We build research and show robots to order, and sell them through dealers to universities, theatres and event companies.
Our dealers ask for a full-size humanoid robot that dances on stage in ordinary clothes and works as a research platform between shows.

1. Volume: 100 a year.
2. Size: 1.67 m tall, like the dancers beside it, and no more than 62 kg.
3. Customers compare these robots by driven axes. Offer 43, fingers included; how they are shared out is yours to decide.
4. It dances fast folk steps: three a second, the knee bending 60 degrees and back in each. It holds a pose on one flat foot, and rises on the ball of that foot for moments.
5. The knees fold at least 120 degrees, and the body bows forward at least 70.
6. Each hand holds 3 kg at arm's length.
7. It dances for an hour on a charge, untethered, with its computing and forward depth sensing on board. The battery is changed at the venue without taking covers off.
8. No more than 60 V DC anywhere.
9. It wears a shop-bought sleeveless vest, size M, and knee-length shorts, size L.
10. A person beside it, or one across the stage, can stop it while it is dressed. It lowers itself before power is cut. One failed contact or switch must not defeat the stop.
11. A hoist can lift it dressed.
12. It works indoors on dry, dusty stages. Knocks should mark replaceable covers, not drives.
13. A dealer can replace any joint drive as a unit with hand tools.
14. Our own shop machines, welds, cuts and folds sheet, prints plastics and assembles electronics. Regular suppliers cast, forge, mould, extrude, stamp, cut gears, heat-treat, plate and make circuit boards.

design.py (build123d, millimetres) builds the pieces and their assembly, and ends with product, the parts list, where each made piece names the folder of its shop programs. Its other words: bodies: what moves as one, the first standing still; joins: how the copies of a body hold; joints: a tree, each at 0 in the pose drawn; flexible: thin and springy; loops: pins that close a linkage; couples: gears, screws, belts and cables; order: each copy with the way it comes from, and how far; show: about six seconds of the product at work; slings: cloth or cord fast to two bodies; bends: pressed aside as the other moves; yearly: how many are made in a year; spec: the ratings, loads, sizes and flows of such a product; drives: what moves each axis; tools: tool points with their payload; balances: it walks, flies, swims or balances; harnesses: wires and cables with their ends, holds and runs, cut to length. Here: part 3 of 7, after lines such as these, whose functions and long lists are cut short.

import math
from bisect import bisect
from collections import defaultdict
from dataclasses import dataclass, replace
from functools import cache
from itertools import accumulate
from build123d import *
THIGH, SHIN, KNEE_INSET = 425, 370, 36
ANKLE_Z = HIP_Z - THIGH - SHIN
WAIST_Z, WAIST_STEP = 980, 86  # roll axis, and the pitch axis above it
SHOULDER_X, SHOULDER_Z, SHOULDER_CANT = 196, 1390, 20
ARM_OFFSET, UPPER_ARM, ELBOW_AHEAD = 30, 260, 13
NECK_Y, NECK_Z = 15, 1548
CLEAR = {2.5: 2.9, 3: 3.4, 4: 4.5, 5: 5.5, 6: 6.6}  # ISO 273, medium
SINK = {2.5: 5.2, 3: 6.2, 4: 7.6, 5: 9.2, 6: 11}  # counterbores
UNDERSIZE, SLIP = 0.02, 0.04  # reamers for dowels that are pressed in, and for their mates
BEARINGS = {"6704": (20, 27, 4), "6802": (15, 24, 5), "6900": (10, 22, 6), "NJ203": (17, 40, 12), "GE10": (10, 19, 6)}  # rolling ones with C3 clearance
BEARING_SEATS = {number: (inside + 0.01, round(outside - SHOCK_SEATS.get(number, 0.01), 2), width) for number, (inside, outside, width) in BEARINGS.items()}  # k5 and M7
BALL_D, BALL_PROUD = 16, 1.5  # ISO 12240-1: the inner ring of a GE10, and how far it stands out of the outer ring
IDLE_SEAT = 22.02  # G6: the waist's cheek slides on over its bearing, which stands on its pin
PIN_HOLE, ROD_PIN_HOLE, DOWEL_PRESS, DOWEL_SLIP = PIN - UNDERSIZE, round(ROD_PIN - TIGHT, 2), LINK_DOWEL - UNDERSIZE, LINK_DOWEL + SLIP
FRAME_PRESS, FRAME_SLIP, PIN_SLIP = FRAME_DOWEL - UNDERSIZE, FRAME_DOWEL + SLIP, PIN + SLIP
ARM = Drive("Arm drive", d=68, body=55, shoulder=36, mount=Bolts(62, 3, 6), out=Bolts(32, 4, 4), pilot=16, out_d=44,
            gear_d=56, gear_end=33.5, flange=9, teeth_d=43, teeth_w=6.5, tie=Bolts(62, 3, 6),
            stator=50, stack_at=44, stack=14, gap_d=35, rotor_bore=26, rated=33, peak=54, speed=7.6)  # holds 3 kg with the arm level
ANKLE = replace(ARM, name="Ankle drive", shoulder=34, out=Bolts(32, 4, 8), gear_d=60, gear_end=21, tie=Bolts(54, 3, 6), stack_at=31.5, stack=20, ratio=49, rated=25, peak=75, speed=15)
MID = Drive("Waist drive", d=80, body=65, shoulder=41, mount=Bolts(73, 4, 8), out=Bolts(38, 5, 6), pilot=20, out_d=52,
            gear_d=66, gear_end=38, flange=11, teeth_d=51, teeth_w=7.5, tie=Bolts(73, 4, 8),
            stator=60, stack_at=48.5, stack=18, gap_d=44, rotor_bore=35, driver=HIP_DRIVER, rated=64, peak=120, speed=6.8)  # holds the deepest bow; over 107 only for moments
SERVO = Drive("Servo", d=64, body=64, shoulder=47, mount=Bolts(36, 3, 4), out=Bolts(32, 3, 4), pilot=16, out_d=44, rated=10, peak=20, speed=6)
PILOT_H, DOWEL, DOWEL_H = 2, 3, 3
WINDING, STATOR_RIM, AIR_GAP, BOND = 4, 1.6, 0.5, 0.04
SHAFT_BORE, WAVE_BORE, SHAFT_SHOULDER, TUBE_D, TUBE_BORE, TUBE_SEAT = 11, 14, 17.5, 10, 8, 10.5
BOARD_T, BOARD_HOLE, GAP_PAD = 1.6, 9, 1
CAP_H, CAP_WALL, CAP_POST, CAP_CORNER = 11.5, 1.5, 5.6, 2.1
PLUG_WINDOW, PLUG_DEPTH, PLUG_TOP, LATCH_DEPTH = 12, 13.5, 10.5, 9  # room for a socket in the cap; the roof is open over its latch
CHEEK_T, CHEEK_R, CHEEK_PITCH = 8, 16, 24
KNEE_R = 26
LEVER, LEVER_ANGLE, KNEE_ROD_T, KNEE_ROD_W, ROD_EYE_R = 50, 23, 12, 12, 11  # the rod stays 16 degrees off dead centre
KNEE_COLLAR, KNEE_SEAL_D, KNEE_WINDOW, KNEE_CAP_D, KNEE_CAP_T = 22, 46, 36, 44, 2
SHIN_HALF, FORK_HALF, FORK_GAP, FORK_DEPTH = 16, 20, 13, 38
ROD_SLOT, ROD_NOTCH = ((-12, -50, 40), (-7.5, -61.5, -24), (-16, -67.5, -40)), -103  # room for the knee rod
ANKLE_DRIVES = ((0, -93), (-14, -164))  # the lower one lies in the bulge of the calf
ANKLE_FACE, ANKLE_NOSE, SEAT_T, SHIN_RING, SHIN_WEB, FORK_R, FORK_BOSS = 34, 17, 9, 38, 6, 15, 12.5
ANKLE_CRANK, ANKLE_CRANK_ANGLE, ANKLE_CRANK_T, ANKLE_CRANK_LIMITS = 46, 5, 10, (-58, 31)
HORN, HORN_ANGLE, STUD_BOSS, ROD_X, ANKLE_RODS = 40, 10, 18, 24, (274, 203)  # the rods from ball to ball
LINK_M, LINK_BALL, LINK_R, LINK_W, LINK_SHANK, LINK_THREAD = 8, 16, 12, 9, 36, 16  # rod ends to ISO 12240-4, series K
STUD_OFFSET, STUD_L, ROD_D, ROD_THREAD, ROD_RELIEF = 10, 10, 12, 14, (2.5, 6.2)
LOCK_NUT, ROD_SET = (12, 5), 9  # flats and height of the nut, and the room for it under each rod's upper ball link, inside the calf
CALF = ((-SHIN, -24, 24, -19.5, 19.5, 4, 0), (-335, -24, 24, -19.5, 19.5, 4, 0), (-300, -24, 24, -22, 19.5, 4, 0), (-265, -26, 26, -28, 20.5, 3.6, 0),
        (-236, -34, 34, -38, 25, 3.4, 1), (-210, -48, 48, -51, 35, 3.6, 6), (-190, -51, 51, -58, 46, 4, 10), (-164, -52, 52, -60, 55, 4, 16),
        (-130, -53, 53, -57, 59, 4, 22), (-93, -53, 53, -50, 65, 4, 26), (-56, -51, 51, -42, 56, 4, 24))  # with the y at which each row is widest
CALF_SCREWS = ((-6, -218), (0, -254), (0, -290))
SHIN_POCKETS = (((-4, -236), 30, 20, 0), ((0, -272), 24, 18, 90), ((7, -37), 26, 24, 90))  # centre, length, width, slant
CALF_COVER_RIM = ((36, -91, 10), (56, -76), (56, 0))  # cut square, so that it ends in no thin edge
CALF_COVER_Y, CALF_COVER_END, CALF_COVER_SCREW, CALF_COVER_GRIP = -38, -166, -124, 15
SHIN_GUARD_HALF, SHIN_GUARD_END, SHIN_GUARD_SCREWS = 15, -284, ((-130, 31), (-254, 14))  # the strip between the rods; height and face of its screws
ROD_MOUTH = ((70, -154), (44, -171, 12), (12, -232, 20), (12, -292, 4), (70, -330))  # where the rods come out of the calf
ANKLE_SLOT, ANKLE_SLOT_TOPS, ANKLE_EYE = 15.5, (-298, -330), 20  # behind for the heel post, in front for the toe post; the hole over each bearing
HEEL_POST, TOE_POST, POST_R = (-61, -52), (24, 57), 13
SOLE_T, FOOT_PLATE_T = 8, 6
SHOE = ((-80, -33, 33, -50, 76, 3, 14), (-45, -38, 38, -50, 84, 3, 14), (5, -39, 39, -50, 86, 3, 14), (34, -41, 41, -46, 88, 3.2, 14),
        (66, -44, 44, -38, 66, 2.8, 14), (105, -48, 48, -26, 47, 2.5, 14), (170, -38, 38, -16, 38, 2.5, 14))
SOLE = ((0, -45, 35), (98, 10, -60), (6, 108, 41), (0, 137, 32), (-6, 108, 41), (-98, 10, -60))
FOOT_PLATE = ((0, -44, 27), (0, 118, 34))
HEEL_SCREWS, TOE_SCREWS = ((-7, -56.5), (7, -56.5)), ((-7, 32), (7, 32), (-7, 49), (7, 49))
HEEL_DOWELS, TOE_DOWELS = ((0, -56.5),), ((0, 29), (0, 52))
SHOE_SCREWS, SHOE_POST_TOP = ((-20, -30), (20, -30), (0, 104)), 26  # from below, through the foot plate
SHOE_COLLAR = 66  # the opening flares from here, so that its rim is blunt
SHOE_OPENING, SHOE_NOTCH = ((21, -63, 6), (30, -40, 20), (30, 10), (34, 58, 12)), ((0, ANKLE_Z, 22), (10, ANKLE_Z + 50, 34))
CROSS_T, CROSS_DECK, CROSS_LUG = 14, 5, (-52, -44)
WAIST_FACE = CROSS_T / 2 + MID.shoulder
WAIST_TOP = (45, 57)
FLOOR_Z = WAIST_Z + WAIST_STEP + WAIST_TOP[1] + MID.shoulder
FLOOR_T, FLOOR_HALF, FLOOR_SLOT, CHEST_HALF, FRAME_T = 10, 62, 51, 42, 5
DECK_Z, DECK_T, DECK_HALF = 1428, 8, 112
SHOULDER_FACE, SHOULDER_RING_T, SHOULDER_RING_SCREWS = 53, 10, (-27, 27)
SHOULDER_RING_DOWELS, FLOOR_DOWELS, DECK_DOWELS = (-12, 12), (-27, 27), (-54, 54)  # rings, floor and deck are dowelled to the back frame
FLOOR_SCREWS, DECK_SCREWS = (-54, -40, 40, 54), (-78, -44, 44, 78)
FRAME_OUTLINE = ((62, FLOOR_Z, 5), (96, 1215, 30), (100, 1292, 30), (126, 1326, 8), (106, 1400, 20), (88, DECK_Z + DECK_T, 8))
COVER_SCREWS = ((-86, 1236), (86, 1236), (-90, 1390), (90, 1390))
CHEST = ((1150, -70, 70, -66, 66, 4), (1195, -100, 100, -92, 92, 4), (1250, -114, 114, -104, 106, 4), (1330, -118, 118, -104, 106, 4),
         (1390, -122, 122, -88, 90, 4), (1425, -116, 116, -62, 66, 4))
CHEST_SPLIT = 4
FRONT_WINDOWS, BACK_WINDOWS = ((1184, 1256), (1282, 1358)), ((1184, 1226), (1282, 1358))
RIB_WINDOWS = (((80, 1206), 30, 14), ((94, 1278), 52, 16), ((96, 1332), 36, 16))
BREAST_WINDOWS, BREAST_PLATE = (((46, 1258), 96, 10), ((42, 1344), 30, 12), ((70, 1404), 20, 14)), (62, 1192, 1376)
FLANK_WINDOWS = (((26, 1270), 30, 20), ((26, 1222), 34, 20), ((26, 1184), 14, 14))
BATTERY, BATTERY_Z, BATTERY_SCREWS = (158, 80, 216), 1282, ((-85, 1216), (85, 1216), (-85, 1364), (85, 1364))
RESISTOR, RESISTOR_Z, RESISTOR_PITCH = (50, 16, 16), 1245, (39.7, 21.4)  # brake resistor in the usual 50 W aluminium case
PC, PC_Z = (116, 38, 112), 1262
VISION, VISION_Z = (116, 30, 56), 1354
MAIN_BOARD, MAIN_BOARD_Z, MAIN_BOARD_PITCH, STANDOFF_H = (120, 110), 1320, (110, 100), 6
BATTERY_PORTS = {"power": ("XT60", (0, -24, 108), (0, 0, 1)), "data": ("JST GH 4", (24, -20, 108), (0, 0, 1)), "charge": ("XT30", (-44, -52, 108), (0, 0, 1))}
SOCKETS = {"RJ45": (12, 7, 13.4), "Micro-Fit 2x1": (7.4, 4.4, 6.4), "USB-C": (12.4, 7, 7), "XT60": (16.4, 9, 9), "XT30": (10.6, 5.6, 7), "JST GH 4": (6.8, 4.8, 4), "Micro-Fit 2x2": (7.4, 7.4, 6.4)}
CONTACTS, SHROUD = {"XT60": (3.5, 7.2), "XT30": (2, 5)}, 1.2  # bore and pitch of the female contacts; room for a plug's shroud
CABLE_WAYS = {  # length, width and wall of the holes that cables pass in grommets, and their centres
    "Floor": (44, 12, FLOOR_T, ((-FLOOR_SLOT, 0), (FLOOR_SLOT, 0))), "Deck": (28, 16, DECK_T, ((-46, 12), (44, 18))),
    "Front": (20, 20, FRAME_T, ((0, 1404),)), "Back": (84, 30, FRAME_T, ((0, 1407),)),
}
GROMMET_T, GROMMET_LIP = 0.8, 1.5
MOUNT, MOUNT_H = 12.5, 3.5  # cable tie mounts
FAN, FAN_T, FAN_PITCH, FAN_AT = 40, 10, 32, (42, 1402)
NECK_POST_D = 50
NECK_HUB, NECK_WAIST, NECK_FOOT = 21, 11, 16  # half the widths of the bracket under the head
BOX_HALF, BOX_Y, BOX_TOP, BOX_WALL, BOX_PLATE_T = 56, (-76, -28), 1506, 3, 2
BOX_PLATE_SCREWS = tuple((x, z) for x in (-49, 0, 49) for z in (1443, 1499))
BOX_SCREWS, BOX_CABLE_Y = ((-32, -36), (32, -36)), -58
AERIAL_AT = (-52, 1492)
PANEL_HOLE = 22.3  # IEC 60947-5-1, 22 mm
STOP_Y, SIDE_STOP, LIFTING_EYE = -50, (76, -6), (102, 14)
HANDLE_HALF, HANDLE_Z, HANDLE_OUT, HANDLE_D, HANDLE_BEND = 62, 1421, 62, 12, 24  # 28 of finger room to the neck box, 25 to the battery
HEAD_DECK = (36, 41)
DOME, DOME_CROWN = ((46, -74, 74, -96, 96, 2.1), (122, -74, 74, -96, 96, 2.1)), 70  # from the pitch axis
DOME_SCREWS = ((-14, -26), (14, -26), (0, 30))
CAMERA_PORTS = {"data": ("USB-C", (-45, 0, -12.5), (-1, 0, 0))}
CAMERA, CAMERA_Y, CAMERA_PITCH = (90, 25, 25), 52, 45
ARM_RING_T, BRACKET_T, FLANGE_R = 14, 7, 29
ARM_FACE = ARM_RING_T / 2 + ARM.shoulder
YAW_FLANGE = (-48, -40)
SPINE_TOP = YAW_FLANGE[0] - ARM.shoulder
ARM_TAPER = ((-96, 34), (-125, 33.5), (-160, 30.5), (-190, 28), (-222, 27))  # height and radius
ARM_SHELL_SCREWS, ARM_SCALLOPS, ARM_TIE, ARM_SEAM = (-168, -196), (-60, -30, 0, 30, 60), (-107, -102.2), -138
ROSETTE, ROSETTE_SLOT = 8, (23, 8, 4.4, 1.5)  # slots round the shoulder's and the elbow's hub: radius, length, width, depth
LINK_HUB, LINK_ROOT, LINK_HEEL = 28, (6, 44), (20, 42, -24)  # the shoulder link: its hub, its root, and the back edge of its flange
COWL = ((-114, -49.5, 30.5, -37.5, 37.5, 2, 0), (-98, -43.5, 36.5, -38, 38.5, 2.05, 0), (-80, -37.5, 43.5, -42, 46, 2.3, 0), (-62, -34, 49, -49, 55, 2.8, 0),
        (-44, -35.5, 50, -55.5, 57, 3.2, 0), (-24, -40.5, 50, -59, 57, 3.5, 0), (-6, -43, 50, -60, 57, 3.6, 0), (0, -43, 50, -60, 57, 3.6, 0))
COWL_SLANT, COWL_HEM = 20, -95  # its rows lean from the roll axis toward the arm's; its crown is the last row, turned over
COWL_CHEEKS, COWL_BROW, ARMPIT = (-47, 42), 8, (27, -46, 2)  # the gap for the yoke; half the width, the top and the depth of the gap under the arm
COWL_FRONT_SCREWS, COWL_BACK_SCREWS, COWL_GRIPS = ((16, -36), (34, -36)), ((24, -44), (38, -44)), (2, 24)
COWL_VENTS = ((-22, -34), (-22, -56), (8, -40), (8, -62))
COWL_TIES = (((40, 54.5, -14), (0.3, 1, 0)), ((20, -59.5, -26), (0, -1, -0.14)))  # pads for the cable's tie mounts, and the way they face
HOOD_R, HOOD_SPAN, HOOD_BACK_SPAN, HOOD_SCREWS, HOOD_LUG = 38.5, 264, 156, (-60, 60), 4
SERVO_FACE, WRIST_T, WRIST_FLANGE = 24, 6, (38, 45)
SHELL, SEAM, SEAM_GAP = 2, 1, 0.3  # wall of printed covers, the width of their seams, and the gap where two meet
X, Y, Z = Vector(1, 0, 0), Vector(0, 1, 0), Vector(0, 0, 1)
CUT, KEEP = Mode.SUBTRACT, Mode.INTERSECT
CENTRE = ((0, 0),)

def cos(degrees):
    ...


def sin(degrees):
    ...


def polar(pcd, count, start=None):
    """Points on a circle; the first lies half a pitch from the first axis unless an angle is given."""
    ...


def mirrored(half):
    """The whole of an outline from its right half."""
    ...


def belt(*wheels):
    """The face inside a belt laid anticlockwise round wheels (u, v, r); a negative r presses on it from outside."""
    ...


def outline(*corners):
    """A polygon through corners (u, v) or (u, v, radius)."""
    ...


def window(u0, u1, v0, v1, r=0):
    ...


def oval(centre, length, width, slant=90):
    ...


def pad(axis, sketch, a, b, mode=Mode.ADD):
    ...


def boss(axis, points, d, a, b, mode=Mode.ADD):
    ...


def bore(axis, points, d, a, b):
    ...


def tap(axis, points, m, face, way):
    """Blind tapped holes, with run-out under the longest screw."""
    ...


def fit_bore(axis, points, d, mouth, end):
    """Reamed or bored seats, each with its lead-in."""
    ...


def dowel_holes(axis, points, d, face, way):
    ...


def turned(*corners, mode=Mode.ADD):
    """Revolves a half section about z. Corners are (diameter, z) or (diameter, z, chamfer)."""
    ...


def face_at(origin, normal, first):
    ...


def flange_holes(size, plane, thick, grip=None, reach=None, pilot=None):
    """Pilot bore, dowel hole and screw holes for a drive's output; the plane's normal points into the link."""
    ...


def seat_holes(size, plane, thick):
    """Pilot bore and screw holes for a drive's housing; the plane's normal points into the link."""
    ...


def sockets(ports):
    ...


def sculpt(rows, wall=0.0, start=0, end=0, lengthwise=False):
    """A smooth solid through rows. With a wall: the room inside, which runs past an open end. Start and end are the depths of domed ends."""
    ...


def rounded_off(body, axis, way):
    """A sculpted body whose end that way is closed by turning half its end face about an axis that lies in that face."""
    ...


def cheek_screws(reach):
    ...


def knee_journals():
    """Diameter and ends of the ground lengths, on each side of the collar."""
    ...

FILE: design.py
def make_knee_pin():
    """Pressed into the shin up to its collar, which also spaces the outer bearing."""
    (d, start, collar), (_, face, end) = knee_journals()
    with BuildPart() as pin:
        turned((7, start), (d, start, 0.6), (d, collar), (KNEE_COLLAR, collar), (KNEE_COLLAR, face), (d, face), (d, end, 0.6), (7, end))
    return pin.part


# ================================================================ shin, from the knee
def knee_lever():
    return -LEVER * sin(LEVER_ANGLE), -LEVER * cos(LEVER_ANGLE)


def horn_tip():
    return HORN * cos(HORN_ANGLE), HORN * sin(HORN_ANGLE)


def make_shin():
    """Knee head with the rod's slot, two drive seats that face opposite ways, a slim shank and the ankle fork."""
    upper, lower = ((*centre, SHIN_RING) for centre in ANKLE_DRIVES)
    side_view = belt((0, 0, KNEE_R - 1), (*knee_lever(), 13), (-28.2, -61.3, -4.2), upper, (-SHIN_RING - 8.2, -130.5, -8.2), lower, (-95, -268, -80),
                     (0, -SHIN, FORK_R), (95, -262, -80), upper)
    _, bearing, width = BEARING_SEATS["GE10"]
    with BuildPart() as shin:
        pad("x", side_view, -SHIN_HALF, SHIN_HALF)
        pad("x", belt((0, -SHIN, FORK_BOSS), (0, FORK_DEPTH + 12 - SHIN, FORK_BOSS)), -FORK_HALF, FORK_HALF)
        boss("x", CENTRE, KNEE_COLLAR, -SHIN_HALF - 2, 0)
        pad("y", window(-FORK_GAP, FORK_GAP, -SHIN - 30, -SHIN + FORK_DEPTH, 6), -30, 30, CUT)
        for floor, bottom, top in ROD_SLOT:
            pad("y", window(-KNEE_ROD_T / 2 - 0.5, KNEE_ROD_T / 2 + 0.5, bottom, top, 4.2), -50, floor, CUT)
        for side, centre in zip((1, -1), ANKLE_DRIVES):
            seat = side * (ANKLE_FACE - ANKLE.shoulder)
            bore("x", [centre], ANKLE.d + 1, seat, side * SHIN_HALF)
            bore("x", [centre], ANKLE.d + 1, seat - side * SEAT_T, -side * SHIN_HALF)
            seat_holes(ANKLE, face_at((seat, *centre), X * -side, Y), SEAT_T)
            fit_bore("x", [(0, -SHIN)], bearing, side * FORK_HALF, side * (FORK_HALF - width))
            for pocket in SHIN_POCKETS:
                pad("x", oval(*pocket), side * SHIN_WEB / 2, side * SHIN_HALF, CUT)
            tap("x", CALF_SCREWS, 3, side * SHIN_HALF, -side)
        bore("x", [(0, -SHIN)], round(bearing) - 3, -FORK_HALF, FORK_HALF)
        fit_bore("x", CENTRE, BEARINGS["NJ203"][0] - UNDERSIZE, SHIN_HALF, -FORK_HALF)
        fit_bore("x", [knee_lever()], ROD_PIN_HOLE, -SHIN_HALF, SHIN_HALF)
        tap("y", [(0, CALF_COVER_SCREW)], 3, -SHIN_RING, 1)
        for z, face in SHIN_GUARD_SCREWS:
            bore("y", [(0, z)], 11, face, SHIN_RING)
            tap("y", [(0, z)], 3, face, -1)
    return shin.part


def calf_top():
    """What the thigh takes up behind the knee when it is fully bent."""
    return outline((-12, -50), (-90, -134), (-90, -50))


@cache
def calf(wall=0):
    """The calf's skin, or the room within that wall. It runs down the shank and ends in a round boss about the ankle."""
    (z, *first), *rest = CALF
    return rounded_off(sculpt(((z + bool(wall), *first), *rest), wall), Axis((0, 0, z), X), -Z)


def shin_guard_strip(seam):
    return window(-SHIN_GUARD_HALF - seam, SHIN_GUARD_HALF + seam, SHIN_GUARD_END - seam, 0)


def calf_cover_patch(seam):
    return window(-100, CALF_COVER_Y + seam, CALF_COVER_END - seam, 0, 5)


def make_calf_shell():
    """The half on the +x side. It hides crank and ball end, and lets the rod out in front."""
    with BuildPart() as shell:
        add(calf())
        with BuildPart(mode=CUT):
            add(calf(SHELL))
            bore("x", CALF_SCREWS, 10, SHIN_HALF, 60)
        pad("x", window(-90, 90, -400, -40), SEAM_GAP / 2, 60, KEEP)
        pad("x", calf_top(), 0, 60, CUT)
        pad("x", calf_cover_patch(0), 0, 60, CUT)
        pad("y", shin_guard_strip(SEAM_GAP), 0, 90, CUT)
        pad("x", outline(*ROD_MOUTH), SHIN_GUARD_HALF + SEAM_GAP, 60, CUT)
        for way, top in zip((-1, 1), ANKLE_SLOT_TOPS):
            pad("y", window(-ANKLE_SLOT, ANKLE_SLOT, -400, top, 10), 0, way * 60, CUT)
        bore("x", [(0, -SHIN)], ANKLE_EYE, 0, 60)
        bore("x", CALF_SCREWS, CLEAR[3], 0, 60)
        bore("x", CALF_SCREWS, SINK[3], SHIN_HALF + 3, 60)
    return shell.part


def make_shin_guard():
    """Closes the front of the calf between the rods."""
    with BuildPart() as guard:
        add(calf())
        with BuildPart(mode=CUT):
            add(calf(SHELL))
            for z, face in SHIN_GUARD_SCREWS:
                bore("y", [(0, z)], 10, face, 90)
        pad("y", shin_guard_strip(0), 0, 90, KEEP)
        for z, face in SHIN_GUARD_SCREWS:
            bore("y", [(0, z)], CLEAR[3], 0, 90)
            bore("y", [(0, z)], SINK[3], face + 4, 90)
    return guard.part


def make_calf_cover():
    """Black lid over the cables behind the ankle drives."""
    screw = [(0, CALF_COVER_SCREW)]
    with BuildPart() as cover:
        add(calf())
        with BuildPart(mode=CUT):
            add(calf(SHELL))
            bore("y", screw, 10, -90, -SHIN_RING)
        pad("x", calf_cover_patch(-SEAM_GAP), -60, 60, KEEP)
        pad("x", calf_top(), -60, 60, CUT)
        pad("y", outline(*mirrored(CALF_COVER_RIM)), -90, 0, CUT)
        pad("y", window(-KNEE_ROD_T / 2 - 1.5, KNEE_ROD_T / 2 + 1.5, ROD_NOTCH, 0, 1.5), -90, 0, CUT)
        bore("y", screw, CLEAR[3], -90, 0)
        bore("y", screw, SINK[3], -90, -SHIN_RING - CALF_COVER_GRIP)
    return cover.part

def make_ankle_crank():
    """z runs from the drive's output face; the ball stud lies along z, and its collar seats on that face."""
    with BuildPart() as crank:
        pad("z", belt((0, 0, ANKLE.out_d / 2), (ANKLE_CRANK, 0, LINK_M)), 0, ANKLE_CRANK_T)
        flange_holes(ANKLE, Plane.XY, ANKLE_CRANK_T, grip=5)
        bore("z", [(ANKLE_CRANK, 0)], LINK_M, 0, ANKLE_CRANK_T)
    return crank.part


def make_ankle_rod(span):
    """Between the shanks of two ball links. The lower one is screwed home; the upper one, at z = 0, is turned into line with it and locked by a nut.
    The drive's peak puts 2.7 kN on it, a third of the long rod's buckling load."""
    length, (relief, root) = span - 2 * LINK_SHANK, ROD_RELIEF
    with BuildPart() as rod:
        turned((0, -ROD_THREAD), (LINK_M, -ROD_THREAD, 0.9), (LINK_M, ROD_SET - relief), (root, ROD_SET - relief), (root, ROD_SET), (ROD_D, ROD_SET), (ROD_D, length), (root, length),
               (root, length + relief), (LINK_M, length + relief), (LINK_M, length + ROD_THREAD, 0.9), (0, length + ROD_THREAD))
    return rod.part


def make_ball_link_eye():
    """The ball's centre is the origin, the stud lies along x, the tapped shank along z."""
    with BuildPart() as eye:
        boss("x", CENTRE, 2 * LINK_R, -LINK_W / 2, LINK_W / 2)
        turned((0, 10), (8.6, 10), (8.6, 13), (12.5, 18), (12.5, LINK_SHANK), (0, LINK_SHANK))
        bore("z", CENTRE, LINK_M, LINK_SHANK - LINK_THREAD, LINK_SHANK)
        Sphere(LINK_BALL / 2 + 0.03, mode=CUT)
    return eye.part


def make_ball_link_stud():
    """Its filleted neck bends to 140 MPa with the robot on the ball of one foot, and to 245 at the drive's peak with the crank level."""
    collar = STUD_OFFSET - 2.5
    with BuildPart() as stud:
        with BuildSketch(Plane.XY.offset(collar)):
            RegularPolygon(5.5, 6, major_radius=False)
        extrude(amount=STUD_OFFSET - collar)
        turned((0, 0), (LINK_M, 0), (LINK_M, STUD_OFFSET + STUD_L, 0.6), (0, STUD_OFFSET + STUD_L))
        fillet(stud.edges().filter_by(GeomType.CIRCLE).sort_by_distance((0, 0, collar))[0], 0.5)
        Sphere(LINK_BALL / 2)
        boss("z", CENTRE, LINK_BALL, -LINK_BALL, -LINK_W / 2 - 1.5, CUT)
    return stud.part


# ================================================================ foot, from the ankle
def ankle_journals():
    journal, _, width = BEARING_SEATS["GE10"]
    return tuple((journal, start - BALL_PROUD, start + width + BALL_PROUD) for start in (HEEL_POST[1] - width, TOE_POST[0]))


def ankle_pin_lands():
    """Diameter and ends of the ground lengths, on each side of the collar."""
    face = FORK_HALF - BEARINGS["GE10"][2] - BALL_PROUD
    d, end = BEARING_SEATS["GE10"][0], FORK_HALF + BALL_PROUD
    return (d, -end, face - 2), (d, face, end)


def make_ankle_pin():
    """The pitch axis; pressed into the cross up to its collar, which also spaces one bearing."""
    (d, start, collar), (_, face, end) = ankle_pin_lands()
    with BuildPart() as pin:
        turned((0, start), (d, start, 0.6), (d, collar), (13, collar), (13, face), (d, face), (d, end, 0.6), (0, end))
    return pin.part


def make_ankle_cross():
    """The roll axis lies along z, toe end up; the pitch pin goes through along x."""
    (journal, back, heel), (_, toe, front) = ankle_journals()
    (_, _, collar), (_, flat, _) = ankle_pin_lands()
    with BuildPart() as cross:
        turned((0, back), (journal, back, 0.4), (journal, heel), (12.5, heel), (14, -14), (28, -9), (28, 9), (14, 14), (12.5, toe),
               (journal, toe), (journal, front, 0.4), (0, front))
        pad("z", window(-flat, collar, -20, 20), back, front, KEEP)
        fit_bore("x", CENTRE, PIN_HOLE, collar, -flat)
    return cross.part


def foot_deck():
    return SOLE_T + FOOT_PLATE_T - ANKLE_Z


def make_heel_post():
    _, bearing, width = BEARING_SEATS["GE10"]
    with BuildPart() as post:
        pad("y", belt((0, 0, POST_R), (-POST_R, foot_deck(), 0), (POST_R, foot_deck(), 0)), *HEEL_POST)
        fit_bore("y", CENTRE, bearing, HEEL_POST[1], HEEL_POST[1] - width)
        bore("y", CENTRE, round(bearing) - 3, *HEEL_POST)
        tap("z", HEEL_SCREWS, 4, foot_deck(), 1)
        dowel_holes("z", HEEL_DOWELS, FRAME_PRESS, foot_deck(), 1)
    return post.part


def make_toe_post():
    """Front roll bearing, with the horn for both ball studs."""
    _, bearing, width = BEARING_SEATS["GE10"]
    (back, front), half = TOE_POST, ROD_X - STUD_OFFSET
    with BuildPart() as post:
        pad("x", belt((back, foot_deck(), 0), (front, foot_deck(), 0), (*horn_tip(), STUD_BOSS / 2), (back, POST_R, 0)), -half, half)
        fit_bore("y", CENTRE, bearing, back, back + width)
        bore("y", CENTRE, round(bearing) - 3, back, back + width + BALL_PROUD + 1)
        bore("x", [horn_tip()], LINK_M, -half, half)
        bore("x", [(39, -24)], 16, -half, half)
        tap("z", TOE_SCREWS, 4, foot_deck(), 1)
        dowel_holes("z", TOE_DOWELS, FRAME_PRESS, foot_deck(), 1)
    return post.part


def make_foot_plate():
    with BuildPart() as plate:
        pad("z", belt(*FOOT_PLATE), 0, FOOT_PLATE_T)
        bore("z", HEEL_SCREWS + TOE_SCREWS, CLEAR[4], 0, FOOT_PLATE_T)
        bore("z", SHOE_SCREWS, CLEAR[3], 0, FOOT_PLATE_T)
        bore("z", HEEL_DOWELS + TOE_DOWELS, FRAME_SLIP, 0, FOOT_PLATE_T)
    return plate.part


def make_sole():
    with BuildPart() as sole:
        pad("z", belt(*SOLE), 0, SOLE_T)
        bore("z", HEEL_SCREWS + TOE_SCREWS + SHOE_SCREWS, 8, 0, SOLE_T)
    return sole.part


def make_shoe():
    """z runs from the floor. Open above for shin and rods, with a notch at each ankle bearing; three posts stand on the foot plate."""
    deck, (*heel, toe) = SOLE_T + FOOT_PLATE_T, SHOE_SCREWS
    with BuildPart() as shoe:
        add(sculpt(SHOE, 0, 14, 30, True))
        with BuildPart(mode=CUT):
            add(sculpt(SHOE, 2.5, 14, 30, True))
            bore("z", [toe], 9, deck, 100)
            for x, y in heel:
                pad("z", belt((x, y, 4.5), (3 * x, y, 4.5)), deck, SHOE_POST_TOP, CUT)
        pad("z", window(-60, 60, -100, 200), SOLE_T, 100, KEEP)
        pad("z", outline(*mirrored(SHOE_OPENING)), 40, 100, CUT)
        extrude(Plane.XY.offset(SHOE_COLLAR) * outline(*mirrored(SHOE_OPENING)), amount=30, dir=Z, taper=-30, mode=CUT)
        pad("x", belt(*SHOE_NOTCH), -60, 60, CUT)
        pad("z", oval((0, 140), 44, 2), 24, 100, CUT)
        bore("z", SHOE_SCREWS, 2.3, deck, SHOE_POST_TOP)
    return shoe.part


# ================================================================ waist
def make_waist_cross():
    """Two rings at right angles, for the roll and the pitch drive, and a lug for the idle pin. From the roll axis."""
    r, half = MID.d / 2 + 1, CROSS_T / 2
    low, high = (WAIST_STEP - CROSS_DECK) / 2, (WAIST_STEP + CROSS_DECK) / 2
    with BuildPart() as cross:
        pad("y", belt((0, 0, r), (r, low, 0), (-r, low, 0)), -half, half)
        pad("x", belt((0, WAIST_STEP, r), (-34, high, 0), (34, high, 0)), -half, half)
        pad("z", window(CROSS_LUG[0], r, -34, 34), low, high)
        pad("x", belt((0, WAIST_STEP, 9), (-9, high, 0), (9, high, 0)), *CROSS_LUG)
        seat_holes(MID, face_at((0, half, 0), -Y, Z), CROSS_T)
        seat_holes(MID, face_at((half, 0, WAIST_STEP), -X, Z), CROSS_T)
        fit_bore("x", [(0, WAIST_STEP)], PIN_HOLE, *CROSS_LUG)
    return cross.part


def make_waist_yoke():
    """From the pitch axis: a side plate on the pitch output, and the table for the yaw output."""
    under, top = WAIST_TOP
    end, outer = CROSS_LUG[0] - 1, WAIST_FACE + 10
    with BuildPart() as yoke:
        pad("x", belt((0, 0, 30), (36, under, 0), (-36, under, 0)), WAIST_FACE, outer)
        pad("z", outline((end, -20), (-20, -36, 20), (outer, -36), (outer, 36), (-20, 36, 20), (end, 20)), under, top)
        flange_holes(MID, face_at((WAIST_FACE, 0, 0), X, Z), 10, grip=5)
        flange_holes(MID, face_at((0, 0, top), -Z, Y), top - under, grip=7)
        tap("x", [(side * CHEEK_PITCH / 2, (under + top) / 2) for side in (-1, 1)], 5, end, 1)
    return yoke.part


def make_waist_cheek():
    """Carries the idle end of the waist's pitch on a 6900 bearing."""
    (_, outside, width), reach = BEARINGS["6900"], sum(WAIST_TOP) / 2
    screws = cheek_screws(reach)
    with BuildPart() as cheek:
        pad("z", belt((0, 0, CHEEK_R), *[(*p, 6) for p in screws]), 0, CHEEK_T)
        fit_bore("z", CENTRE, IDLE_SEAT, 0, width + 0.5)
        bore("z", CENTRE, outside - 4, 0, CHEEK_T)
        bore("z", screws, CLEAR[5], 0, CHEEK_T)
        pad("z", oval((reach / 2 + 4, 0), reach - 28, 16, 0), 0, CHEEK_T, CUT)
    return cheek.part


# ================================================================ chest, at its standing height
def on_shoulder_ring(u):
    depth = SHOULDER_FACE + ARM.shoulder + SHOULDER_RING_T / 2
    return SHOULDER_X - depth * cos(SHOULDER_CANT) - u * sin(SHOULDER_CANT), SHOULDER_Z - depth * sin(SHOULDER_CANT) + u * cos(SHOULDER_CANT)


def frame_holes(ring, floor, deck):
    """Centres in a frame, by the piece whose edge they go into: floor, left and right shoulder ring, deck."""
    return {"floor": [(x, FLOOR_Z + FLOOR_T / 2) for x in floor], "deck": [(x, DECK_Z + DECK_T / 2) for x in deck],
            **{side: [(side * x, z) for x, z in map(on_shoulder_ring, ring)] for side in (-1, 1)}}


def frame_screws():
    return frame_holes(SHOULDER_RING_SCREWS, FLOOR_SCREWS, DECK_SCREWS)


def frame_dowels():
    return frame_holes(SHOULDER_RING_DOWELS, FLOOR_DOWELS, DECK_DOWELS)


def grid(width, height, z, x=0):
    return [(x + i * width / 2, z + k * height / 2) for i in (-1, 1) for k in (-1, 1)]


def case_screws(case, z):
    return grid(case[0] + 10, case[2] - 24, z)


def fan_screws(side):
    return grid(FAN_PITCH, FAN_PITCH, FAN_AT[1], side * FAN_AT[0])[::3]


def cable_way(name, axis):
    length, width, wall, centres = CABLE_WAYS[name]
    for centre in centres:
        pad(axis, oval(centre, length, width, 90 * (axis == "z")), 0, wall, CUT)


def make_grommet(name):
    length, width, wall, _ = CABLE_WAYS[name]
    with BuildPart() as grommet:
        for more, a, b, mode in ((0, 0, wall, Mode.ADD), (GROMMET_LIP, -GROMMET_T, 0, Mode.ADD), (GROMMET_LIP, wall, wall + GROMMET_T, Mode.ADD), (-GROMMET_T, -1, wall + 1, CUT)):
            pad("z", oval((0, 0), length + 2 * more, width + 2 * more, 0), a, b, mode)
    return grommet.part


def make_chest_floor():
    with BuildPart() as floor:
        pad("z", window(-FLOOR_HALF, FLOOR_HALF, -CHEST_HALF, CHEST_HALF, 4), 0, FLOOR_T)
        seat_holes(MID, face_at((0, 0, 0), Z, Y), FLOOR_T)
        cable_way("Floor", "z")
        for side in (-1, 1):
            tap("y", [(x, FLOOR_T / 2) for x in FLOOR_SCREWS], 4, side * CHEST_HALF, -side)
        dowel_holes("y", [(x, FLOOR_T / 2) for x in FLOOR_DOWELS], FRAME_PRESS, -CHEST_HALF, 1)
    return floor.part


def chest_frame(windows):
    pad("y", outline(*mirrored(FRAME_OUTLINE)), 0, FRAME_T)
    bore("y", sum(frame_screws().values(), []), CLEAR[4], 0, FRAME_T)
    bore("y", COVER_SCREWS, 4, 0, FRAME_T)
    bore("y", grid(*MAIN_BOARD_PITCH, MAIN_BOARD_Z), 3, 0, FRAME_T)
    for z0, z1 in windows:
        pad("y", window(-44, 44, z0, z1, 12), 0, FRAME_T, CUT)


def make_chest_front():
    """Carries both computers outside, the control board and the fans inside."""
    with BuildPart() as frame:
        chest_frame(FRONT_WINDOWS)
        bore("y", case_screws(PC, PC_Z) + case_screws(VISION, VISION_Z) + fan_screws(1) + fan_screws(-1), 3, 0, FRAME_T)
        cable_way("Front", "y")
        bore("y", mirrored([FAN_AT]), FAN - 4, 0, FRAME_T)
    return frame.part


def make_chest_back():
    """Carries the battery and the handle outside, the power board and the brake resistor inside."""
    with BuildPart() as frame:
        chest_frame(BACK_WINDOWS)
        bore("y", sum(frame_dowels().values(), []), FRAME_SLIP, 0, FRAME_T)
        bore("y", resistor_screws(RESISTOR_Z), 3, 0, FRAME_T)
        bore("y", BATTERY_SCREWS, 5, 0, FRAME_T)
        bore("y", mirrored([(HANDLE_HALF, HANDLE_Z)]), CLEAR[6], 0, FRAME_T)
        cable_way("Back", "y")
    return frame.part


def make_shoulder_ring():
    """Seat of a shoulder pitch drive, whose shoulder lies on z = 0; x runs fore and aft."""
    with BuildPart() as ring:
        pad("z", window(-CHEST_HALF, CHEST_HALF, -36, 36, 3), 0, SHOULDER_RING_T)
        seat_holes(ARM, Plane.XY, SHOULDER_RING_T)
        for side in (-1, 1):
            tap("x", [(u, SHOULDER_RING_T / 2) for u in SHOULDER_RING_SCREWS], 4, side * CHEST_HALF, -side)
        dowel_holes("x", [(u, SHOULDER_RING_T / 2) for u in SHOULDER_RING_DOWELS], FRAME_PRESS, -CHEST_HALF, 1)
    return ring.part


def make_chest_deck():
    with BuildPart() as deck:
        pad("z", window(-DECK_HALF, DECK_HALF, -CHEST_HALF, CHEST_HALF, 18), 0, DECK_T)
        seat_holes(SERVO, face_at((0, NECK_Y, 0), Z, X), DECK_T)
        bore(face_at((0, NECK_Y, 0), Z, X), polar(SERVO.mount.pcd, SERVO.mount.count), SINK[3], 0, DECK_T / 2)
        bore("z", [SIDE_STOP], PANEL_HOLE, 0, DECK_T)
        bore("z", [SIDE_STOP], 36, 0, DECK_T - BOX_WALL)
        bore("z", mirrored([LIFTING_EYE]), 6, 0, DECK_T)
        bore("z", BOX_SCREWS, CLEAR[3], 0, DECK_T)
        cable_way("Deck", "z")
        for side in (-1, 1):
            tap("y", [(x, DECK_T / 2) for x in DECK_SCREWS], 4, side * CHEST_HALF, -side)
        dowel_holes("y", [(x, DECK_T / 2) for x in DECK_DOWELS], FRAME_PRESS, -CHEST_HALF, 1)
    return deck.part


def chest_cover(side):
    """Half of the rib cage, with oval windows and four screw wells; side 1 is the front."""
    face = side * (CHEST_HALF + FRAME_T)
    with BuildPart() as cover:
        add(sculpt(CHEST))
        with BuildPart(mode=CUT):
            add(sculpt(CHEST, 3))
            bore("y", COVER_SCREWS, 12, face, side * 150)
        pad("y", window(-150, 150, 1100, 1450), CHEST_SPLIT + side * 0.2, side * 150, KEEP)
        for hand in (-1, 1):
            pad("x", window(-53, 53, 1296, 1450, 14), hand * 80, hand * 150, CUT)
            for (x, z), length, width in RIB_WINDOWS + BREAST_WINDOWS if side > 0 else RIB_WINDOWS[1:]:
                pad("y", oval((hand * x, z), length, width), side * 58, side * 150, CUT)
        for (y, z), length, width in FLANK_WINDOWS:
            pad("x", oval((side * y, z), length, width), -150, 150, CUT)
        bore("y", COVER_SCREWS, CLEAR[4], 0, side * 150)
        bore("y", COVER_SCREWS, SINK[4], face + side * 5, side * 150)
    return cover.part


def make_chest_front_cover():
    half, low, high = BREAST_PLATE
    with BuildPart() as cover:
        add(chest_cover(1))
        with BuildPart(mode=CUT):  # the seam round the breastplate
            pad("y", window(-half, half, low, high, 12) - window(SEAM - half, half - SEAM, low + SEAM, high - SEAM, 12 - SEAM), 60, 150)
            add(sculpt(CHEST, SEAM), mode=CUT)
        pad("y", outline((-22, 1206, 10), (22, 1206, 10), (32, 1308, 10), (-32, 1308, 10)), 60, 150, CUT)
        bore("y", [(0, 1344)], 38, 60, 150)
        for z in (1388, 1398, 1408):  # air for the fans
            pad("y", oval((0, z), 110, 5, 0), 52, 150, CUT)
    return cover.part


def make_chest_back_cover():
    w, _, h = BATTERY
    with BuildPart() as cover:
        add(chest_cover(-1))
        pad("y", window(-w / 2 - 1, w / 2 + 1, BATTERY_Z - h / 2 - 1, 1450, 6), -150, 0, CUT)
        for x, z in BATTERY_SCREWS[1::2]:  # the pack's ears pass, so that it is changed with the cover on
            pad("y", oval((0, z), 2 * x + 16, 16, 0), -150, -CHEST_HALF - FRAME_T, CUT)
    return cover.part


def insulator(kind, x=0, y=0):
    """Section of an XT socket's body; the plug's shroud goes round it."""
    w, h = (size / 2 - SHROUD for size in SOCKETS[kind][:2])
    return window(x - w, x + w, y - h, y + h, 1)


def make_battery():
    """y runs from the back frame's face."""
    w, t, h = BATTERY
    screws = [(x, z - BATTERY_Z) for x, z in BATTERY_SCREWS]
    with BuildPart() as pack:
        pad("y", window(-w / 2, w / 2, -h / 2, h / 2, 6), -t, 0)
        fillet(pack.faces().sort_by(Axis.Y)[0].edges(), 5)
        for x, z in screws[1::2]:
            pad("y", oval((0, z), 2 * x + 14, 14, 0), -5, 0)
        bore("y", screws, CLEAR[5], -5, 0)
        bore("y", [(0, h / 2 - 24)], 16, -t, 1.5 - t)  # its on-off key
        sockets(BATTERY_PORTS)
        for kind, (x, y, z), _ in (BATTERY_PORTS[name] for name in ("power", "charge")):  # female contacts, sunk in their insulators
            d, pitch = CONTACTS[kind]
            pad("z", insulator(kind, x, y), z - SOCKETS[kind][2], z - 1)
            bore("z", [(x - pitch / 2, y), (x + pitch / 2, y)], d, z - 2 * SOCKETS[kind][2], z)
    return pack.part


def make_charge_cap():
    """Rubber bung of the pack's charging socket, with a tab to pull it by; z runs from the pack's top."""
    kind = BATTERY_PORTS["charge"][0]
    w, h, depth = SOCKETS[kind]
    with BuildPart() as cap:
        pad("z", window(-w / 2, w / 2, -h / 2, h / 2), 1 - depth, 0)
        pad("z", insulator(kind), -depth, 0, CUT)
        pad("z", window(-w / 2 - 3, w / 2 + 3, -h / 2 - 3, h / 2 + 3, 3), 0, 1.5)
        pad("y", window(-4, 4, 0, 6, 2), -1, 1)
    return cap.part


def resistor_screws(z):
    return grid(*RESISTOR_PITCH, z)[::3]


def make_brake_resistor():
    """y runs from the back frame's inner face."""
    length, high, wide = RESISTOR
    with BuildPart() as resistor:
        pad("x", outline((0, -wide / 2), (high, -wide / 2, 4), (high, wide / 2, 4), (0, wide / 2)), -length / 2, length / 2)
        for x, z in resistor_screws(0):
            pad("y", oval((x, z / 2), abs(z) + 9, 9), 0, 3)
        bore("y", resistor_screws(0), CLEAR[3], 0, 3)
        bore("y", resistor_screws(0), SINK[3], 3, high)
    return resistor.part


def make_computer(case, ports):
    """Finned case on two flanges; y runs from the front frame's face."""
    w, t, h = case
    with BuildPart() as computer:
        pad("y", window(-w / 2, w / 2, -h / 2, h / 2, 6), 0, t)
        pad("y", window(-w / 2 - 9, w / 2 + 9, 6 - h / 2, h / 2 - 6, 3), 0, 3)
        with Locations(*[(x, t, 0) for x in range(-36, 37, 8)]):
            Box(4, 8, h, mode=CUT)
        bore("y", case_screws(case, 0), CLEAR[3], 0, 3)
        sockets(ports)
    return computer.part


def make_main_board(size, pegs=()):
    """Outline of the power board or the control board."""
    w, h = size
    with BuildPart() as board:
        pad("z", window(-w / 2, w / 2, -h / 2, h / 2), 0, BOARD_T)
        bore("z", grid(*MAIN_BOARD_PITCH, 0), 3.2, 0, BOARD_T)
        for peg in pegs:
            bore("z", [peg], 3.25, 0, BOARD_T)
    return board.part


def make_standoff():
    with BuildPart() as standoff:
        with BuildSketch():
            RegularPolygon(2.75, 6, major_radius=False)
        extrude(amount=STANDOFF_H)
        boss("z", CENTRE, 3, -4.5, 0)
        bore("z", CENTRE, 3, 0.8, STANDOFF_H)
    return standoff.part


def make_fan():
    with BuildPart() as fan:
        pad("z", window(-FAN / 2, FAN / 2, -FAN / 2, FAN / 2, 3), 0, FAN_T)
        bore("z", CENTRE, FAN - 2, 0, FAN_T)
        bore("z", grid(FAN_PITCH, FAN_PITCH, 0), CLEAR[3], 0, FAN_T)
        boss("z", CENTRE, 20, 0, FAN_T - 1)
        pad("z", window(-FAN / 2, FAN / 2, -1, 1), 0, 1.5)
        with Locations((0, 0, 5.5)), PolarLocations(13.5, 7):
            Box(9, 8, 0.8, rotation=(35, 0, 0))
    return fan.part


def make_handle():
    """y runs from the back frame's face."""
    with BuildPart() as handle:
        with BuildLine() as path:
            FilletPolyline((-HANDLE_HALF, 0), (-HANDLE_HALF, -HANDLE_OUT), (HANDLE_HALF, -HANDLE_OUT), (HANDLE_HALF, 0), radius=HANDLE_BEND)
        with BuildSketch(Plane(origin=(-HANDLE_HALF, 0, 0), z_dir=-Y)):
            Circle(HANDLE_D / 2)
        sweep(path=path.line)
        tap("y", mirrored([(HANDLE_HALF, 0)]), 6, 0, -1)
    return handle.part


def make_tie_mount():
    """Self-adhesive; the cable lies along x, and its tie passes under the saddle."""
    with BuildPart() as mount:
        pad("z", window(-MOUNT / 2, MOUNT / 2, -MOUNT / 2, MOUNT / 2, 1.5), 0, 1)
        pad("y", window(-3.5, 3.5, 1, MOUNT_H), -2, 2)
        pad("y", window(-1.6, 1.6, 1, MOUNT_H - 1.1), -2, 2, CUT)
    return mount.part


def make_eye_bolt():
    """M6 lifting eye."""
    with BuildPart() as eye:
        turned((0, -8), (6, -8), (6, 0), (15, 0), (15, 3), (8, 6), (0, 6))
        with Locations((0, 0, 16)):
            Torus(11, 2.8, rotation=(90, 0, 0))
    return eye.part


# ================================================================ neck and head
def make_neck_box():
    """Holds the stop button and the radio stop receiver; open at the back."""
    (back, front), floor = BOX_Y, DECK_Z + DECK_T
    with BuildPart() as box:
        pad("y", window(-BOX_HALF, BOX_HALF, floor, BOX_TOP, 6), back, front)
        fillet(box.faces().sort_by(Axis.Y)[-1].edges(), 3)
        pad("y", window(BOX_WALL - BOX_HALF, BOX_HALF - BOX_WALL, floor + BOX_WALL, BOX_TOP - BOX_WALL, 3), back, front - BOX_WALL, CUT)
        boss("y", BOX_PLATE_SCREWS, 9, back, back + 9)
        bore("y", BOX_PLATE_SCREWS, 2.3, back, back + 9)
        boss("z", BOX_SCREWS, 9, floor, floor + 10)
        bore("z", BOX_SCREWS, 2.3, floor, floor + 10)
        bore("z", [(0, STOP_Y)], PANEL_HOLE, BOX_TOP - BOX_WALL, BOX_TOP)
        pad("z", oval((0, BOX_CABLE_Y), 36, 14, 0), floor, floor + BOX_WALL, CUT)
        bore("x", [AERIAL_AT], 8.4, -BOX_HALF, BOX_WALL - BOX_HALF)
    return box.part


def make_neck_plate():
    with BuildPart() as plate:
        pad("y", window(-BOX_HALF, BOX_HALF, DECK_Z + DECK_T, BOX_TOP, 6), -BOX_PLATE_T, 0)
        bore("y", BOX_PLATE_SCREWS, CLEAR[3], -BOX_PLATE_T, 0)
    return plate.part


def make_tapping_screw(length):
    with BuildPart() as screw:
        turned((0, -length), (0.6, -length), (2.9, 2.3 - length), (2.9, 0), (5.5, 0), (5.5, 1.2), (3.6, 2.2), (0, 2.2))
        for angle in (0, 90):
            pad("z", oval((0, 0), 3, 0.7, angle), 0.9, 2.2, CUT)
    return screw.part


def make_button_body():
    """22 mm panel button with its contact block; the collar seats on z = 0."""
    with BuildPart() as body:
        turned((0, -36), (20, -36), (20, -13), (22, -13), (22, 0), (29.5, 0), (29.5, 11, 1.5), (16, 11), (16, 20), (0, 20))
    return body.part


def make_button_head():
    with BuildPart() as head:
        boss("z", CENTRE, 40, 20, 44)
        fillet(head.edges().sort_by(Axis.Z)[-1], 9)
    return head.part


def make_stop_receiver():
    """Radio receiver whose aerial stub passes through the box's wall; z runs outward from the wall's inner face."""
    with BuildPart() as receiver:
        pad("z", window(-12, 12, -34, 8, 2), -12, 0)
        boss("z", CENTRE, 8, 0, 9)
    return receiver.part


def make_aerial():
    """Loop aerial, screwed on the receiver's stub."""
    with BuildPart() as aerial:
        boss("z", CENTRE, 13, 0, 11)
        with Locations((0, 12, 14)):
            Torus(10, 3.5, rotation=(0, 90, 0))
        bore("z", CENTRE, 8, 0, 7)
    return aerial.part


def neck_post_height():
    return NECK_Z - WRIST_FLANGE[1] - SERVO.shoulder - DECK_Z - DECK_T


def make_neck_post():
    top = neck_post_height()
    with BuildPart() as post:
        turned((TUBE_D, -PILOT_H), (SERVO.pilot - BOND, -PILOT_H, 0.4), (SERVO.pilot - BOND, 0), (NECK_POST_D, 0, 0.5), (NECK_POST_D, top, 0.5),
               (SERVO.pilot, top, 0.4), (SERVO.pilot, 2 * PILOT_H), (TUBE_D, 2 * PILOT_H))
        bore("z", polar(SERVO.mount.pcd, SERVO.mount.count), CLEAR[3], 0, top)
    return post.part


def make_neck_bracket():
    """From the neck's pitch axis: a slim, waisted arm on the pitch output, and a foot on the yaw output."""
    (near, far), face, blend = WRIST_FLANGE, SERVO_FACE + WRIST_T, 10
    hollow = (NECK_WAIST + blend, 11 - near, -blend)
    with BuildPart() as bracket:
        pad("x", belt((0, 0, NECK_HUB), (-hollow[0], *hollow[1:]), (-NECK_FOOT, -near, 0), (NECK_FOOT, -near, 0), hollow), SERVO_FACE, face)
        pad("z", belt((0, 0, NECK_HUB), (SERVO_FACE, -NECK_FOOT, 0), (face, -NECK_FOOT, 0), (face, NECK_FOOT, 0), (SERVO_FACE, NECK_FOOT, 0)), -far, -near)
        fillet(bracket.edges().filter_by(Axis.Y).sort_by_distance((face, 0, -far))[0], WRIST_T - 1)
        flange_holes(SERVO, face_at((SERVO_FACE, 0, 0), X, -Z), WRIST_T, grip=3)
        flange_holes(SERVO, face_at((0, 0, -far), Z, X), far - near, grip=3.5)
    return bracket.part


def make_head_frame():
    """From the neck's pitch axis: a side plate on the actuator's back, and a deck for dome and camera."""
    seat = SERVO_FACE - SERVO.shoulder
    under, top = HEAD_DECK
    with BuildPart() as frame:
        pad("x", belt((0, 0, 24), (33, under - 5.5, -5.5), (34, under, 0), (0, top, 0), (-34, under, 0)), seat - WRIST_T, seat)
        pad("z", outline((seat - WRIST_T, -34), (29, -34, 8), (29, 62, 6), (seat - WRIST_T, 62, 6)), under, top)
        seat_holes(SERVO, face_at((seat, 0, 0), -X, Z), WRIST_T)
        bore("z", [*DOME_SCREWS, *mirrored([(CAMERA_PITCH / 2, CAMERA_Y)])], CLEAR[3], under, top)
    return frame.part


def make_head_dome():
    with BuildPart() as dome:
        add(sculpt(DOME, 0, 0, DOME_CROWN))
        add(sculpt(DOME, 2.5, 0, DOME_CROWN), mode=CUT)
        with BuildPart():
            boss("z", DOME_SCREWS, 9, DOME[0][0], DOME[-1][0])
            add(sculpt(DOME, 1.2, 0, DOME_CROWN), mode=KEEP)
        boss("z", DOME_SCREWS, 9, HEAD_DECK[1], DOME[0][0] + 1)
        bore("z", DOME_SCREWS, 2.3, HEAD_DECK[1], HEAD_DECK[1] + 13)
    return dome.part


def make_camera():
    """Depth camera, hung by its top face at z = 0."""
    w, t, h = CAMERA
    with BuildPart() as camera:
        pad("y", window(-w / 2, w / 2, -h, 0, 10), -t / 2, t / 2)
        bore("y", [(x, -h / 2) for x in (-30, -12, 20, 32)], 8, t / 2 - 1, t / 2)
        bore("z", mirrored([(CAMERA_PITCH / 2, 0)]), 3, -7, 0)
        sockets(CAMERA_PORTS)
    return camera.part


# ================================================================ arm
def hood_screws():
    return [polar(ARM.mount.pcd, 1, angle)[0] for angle in HOOD_SCREWS]


def make_shoulder_yoke():
    """From the shoulder centre, the pitch axis along x: a flange on the pitch output, and the ring for the roll drive."""
    inner, half = 10 - SHOULDER_FACE, ARM_RING_T / 2
    with BuildPart() as yoke:
        boss("x", CENTRE, ARM.out_d + 4, -SHOULDER_FACE, inner)
        pad("y", belt((0, 0, ARM.d / 2 + 0.5), (inner + 4.2, 22.6, -4.2), (inner, 22.9, 0), (inner - 2, 0, 0), (inner, -22.9, 0), (inner + 4.2, -22.6, -4.2)), -half, half)
        pad("y", oval((inner - 3, 0), 20, 10, 0), -FLANGE_R, 4, CUT)  # lets the cable out of the pitch drive's bore
        flange_holes(ARM, face_at((-SHOULDER_FACE, 0, 0), X, Z), 5.5, grip=5.5, reach=10)
        seat_holes(ARM, face_at((0, half, 0), -Y, X), ARM_RING_T)
        tap("y", hood_screws(), 3, -half, 1)
    return yoke.part

def make_shoulder_hood():
    """In the yoke's frame: closes the gap between the cowl's cheeks over the roll drive, and leaves its plugs free."""
    (back, front), ring = COWL_CHEEKS, -ARM_RING_T / 2
    with BuildPart() as hood:
        for span, start, end in ((HOOD_SPAN, ring - HOOD_LUG, front - 1), (HOOD_BACK_SPAN, back + 1, ring - HOOD_LUG)):
            revolve(Plane.XY.rotated((0, -span / 2, 0)) * window(HOOD_R - SHELL, HOOD_R, start, end), Axis.Y, span)
        for x, z in hood_screws():
            lug = Vector(x, z).normalized() * (HOOD_R - 4)
            pad("y", belt((x, z, 3), (lug.X, lug.Y, 3.5)), ring - HOOD_LUG, ring)
        bore("y", hood_screws(), CLEAR[3], back, ring)
    return hood.part


def rosette(plane):
    """Radial slots round a hub; the plane's normal points out of the face."""
    r, length, width, depth = ROSETTE_SLOT
    for k, centre in enumerate(polar(2 * r, ROSETTE)):
        pad(plane, oval(centre, length, width, (k + 0.5) * 360 / ROSETTE), -depth, 0, CUT)


def make_shoulder_link():
    """From the shoulder centre: a plate on the roll output, and the flange for the yaw output."""
    (low, high), (inner, outer), (near, far, heel), front = YAW_FLANGE, LINK_ROOT, LINK_HEEL, ARM_FACE + BRACKET_T
    with BuildPart() as link:
        pad("y", belt((0, 0, LINK_HUB), (inner - 14, high - 2, -14), (inner, low, 0), (outer, low, 0), (outer - 30, high + 12, 30)), ARM_FACE, front)
        pad("z", belt((near, heel + 5, 5), (far, heel + 5, 5), (ARM_OFFSET, 0, 24), (outer + 10, ARM_FACE - 4, -10), (outer, front, 0), (inner, front, 0), (ARM_OFFSET, 0, 24)), low, high)
        fillet(link.edges().filter_by(Axis.X).sort_by_distance((ARM_OFFSET, front, low))[0], BRACKET_T - 1)
        flange_holes(ARM, face_at((0, ARM_FACE, 0), Y, Z), BRACKET_T, grip=3)
        flange_holes(ARM, face_at((ARM_OFFSET, 0, low), Z, Y), high - low, grip=3.5)
        bore("y", COWL_FRONT_SCREWS, 3, ARM_FACE, front)
        tap("y", COWL_BACK_SCREWS, 3, heel, 1)
        rosette(face_at((0, front, 0), Y, Z))
    return link.part


@cache
def cowl(wall=0):
    """The shoulder's skin, or the room within that wall: a round cap that runs on into the upper arm."""
    *rest, (z, x0, x1, *last) = COWL
    return rounded_off(sculpt((*rest, (z - bool(wall), x0, x1, *last)), wall), Axis(((x0 + x1) / 2, 0, z), Y), Z).rotate(Axis.Y, -COWL_SLANT)


def make_shoulder_cowl(way):
    """The front (1) or back half of the white cowl over link and yaw drive; it turns with the link."""
    screws, face, grip = (COWL_FRONT_SCREWS, ARM_FACE + BRACKET_T, COWL_GRIPS[0]) if way > 0 else (COWL_BACK_SCREWS, LINK_HEEL[2], COWL_GRIPS[1])
    (half, top, depth), (at, out) = ARMPIT, COWL_TIES[way < 0]
    with BuildPart() as shell:
        add(cowl())
        with BuildPart(mode=CUT):
            add(cowl(SHELL))
            bore("y", screws, 9, face, way * 70)
        boss(Plane(at, z_dir=out), CENTRE, MOUNT + 6, -SHELL, 0)
        pad("z", window(-60, 90, way * SEAM_GAP / 2, way * 70), COWL_HEM, 60, KEEP)
        pad("x", window(*COWL_CHEEKS, COWL_BROW, 80, 16), 0, 70, CUT)
        pad("x", window(*COWL_CHEEKS, top, 80, 16), -60, 0.5, CUT)
        pad("x", window(-half, half, -110, 0), -60, depth + 10, CUT)
        bore("y", screws, CLEAR[3], 0, way * 70)
        bore("y", screws, SINK[3], face + way * grip, way * 70)
        bore("x", COWL_VENTS, 4, 45, 70)
        if way > 0:
            bore("y", CENTRE, 2 * LINK_HUB + 1, ARM_FACE - 5, 70)
    return shell.part


def arm_taper(less=0):
    """Half the upper arm's side view, less a wall."""
    points = [(r - less, z) for z, r in ARM_TAPER]
    with BuildSketch() as half:
        with BuildLine():
            Spline(*points)
            Polyline(points[-1], (0, points[-1][1]), (0, points[0][1]), points[0])
        make_face()
    return half.sketch


def make_upper_arm():
    """On the yaw axis, z from the shoulder centre: the yaw drive's ring, a forked spine, and the elbow drive's ring."""
    r, half, under = ARM.d / 2, ARM_RING_T / 2, SPINE_TOP - 8
    with BuildPart() as arm:
        boss("z", CENTRE, ARM.d + 1, under, SPINE_TOP)
        pad("z", window(-r - 1, r + 1, 0.5 - r, r - 0.5), under, SPINE_TOP, KEEP)
        pad("x", belt((r - 0.5, under, 0), (0.5 - r, under, 0), (26.5, -120, 60), (-66, -222, -40), (ELBOW_AHEAD, -UPPER_ARM, r + 0.5), (46, -212, -20), (-26.5, -120, 60)), -half, half)
        pad("x", outline((-28.5, under, 5.2), (-28.5, -126, 8), (-16, -158, 8), (16, -158, 8), (28.5, -126, 8), (28.5, under, 5.2)), -half, half, CUT)
        seat_holes(ARM, face_at((0, 0, SPINE_TOP), -Z, Y), 12)
        seat_holes(ARM, face_at((half, ELBOW_AHEAD, -UPPER_ARM), -X, Z), ARM_RING_T)
        bore("x", [(0, z) for z in ARM_SHELL_SCREWS], 3, -half, half)
    return arm.part


def make_arm_shell():
    """One of two like halves, with a scalloped rim, a seam, and windows for the yaw drive's plugs."""
    screws, half = [(0, z) for z in ARM_SHELL_SCREWS], ARM_RING_T / 2
    plugs = YAW_FLANGE[0] - ARM.board_at - CAP_H / 2
    with BuildPart() as shell:
        revolve(Plane.XZ * arm_taper(), Axis.Z)
        with BuildPart(mode=CUT):
            revolve(Plane.XZ * arm_taper(SHELL), Axis.Z)
            bore("x", screws, 10, half, 40)
        pad("x", window(-40, 40, -240, -80), half, 40, KEEP)
        pad("y", window(9.5, 23, plugs - PLUG_WINDOW / 2 - 2, plugs + PLUG_WINDOW / 2, 2), -40, 40, CUT)
        for angle in ARM_SCALLOPS:
            bore(Plane.YZ.rotated((0, 0, angle)), [(0, ARM_TAPER[0][0])], 10, 25, 40)
        with BuildPart(mode=CUT):
            boss("z", CENTRE, 80, ARM_SEAM, ARM_SEAM + SEAM)
            revolve(Plane.XZ * arm_taper(SEAM / 2), Axis.Z, mode=CUT)
        bore("x", screws, CLEAR[3], 0, 40)
        bore("x", screws, SINK[3], half + 15, 40)
    return shell.part
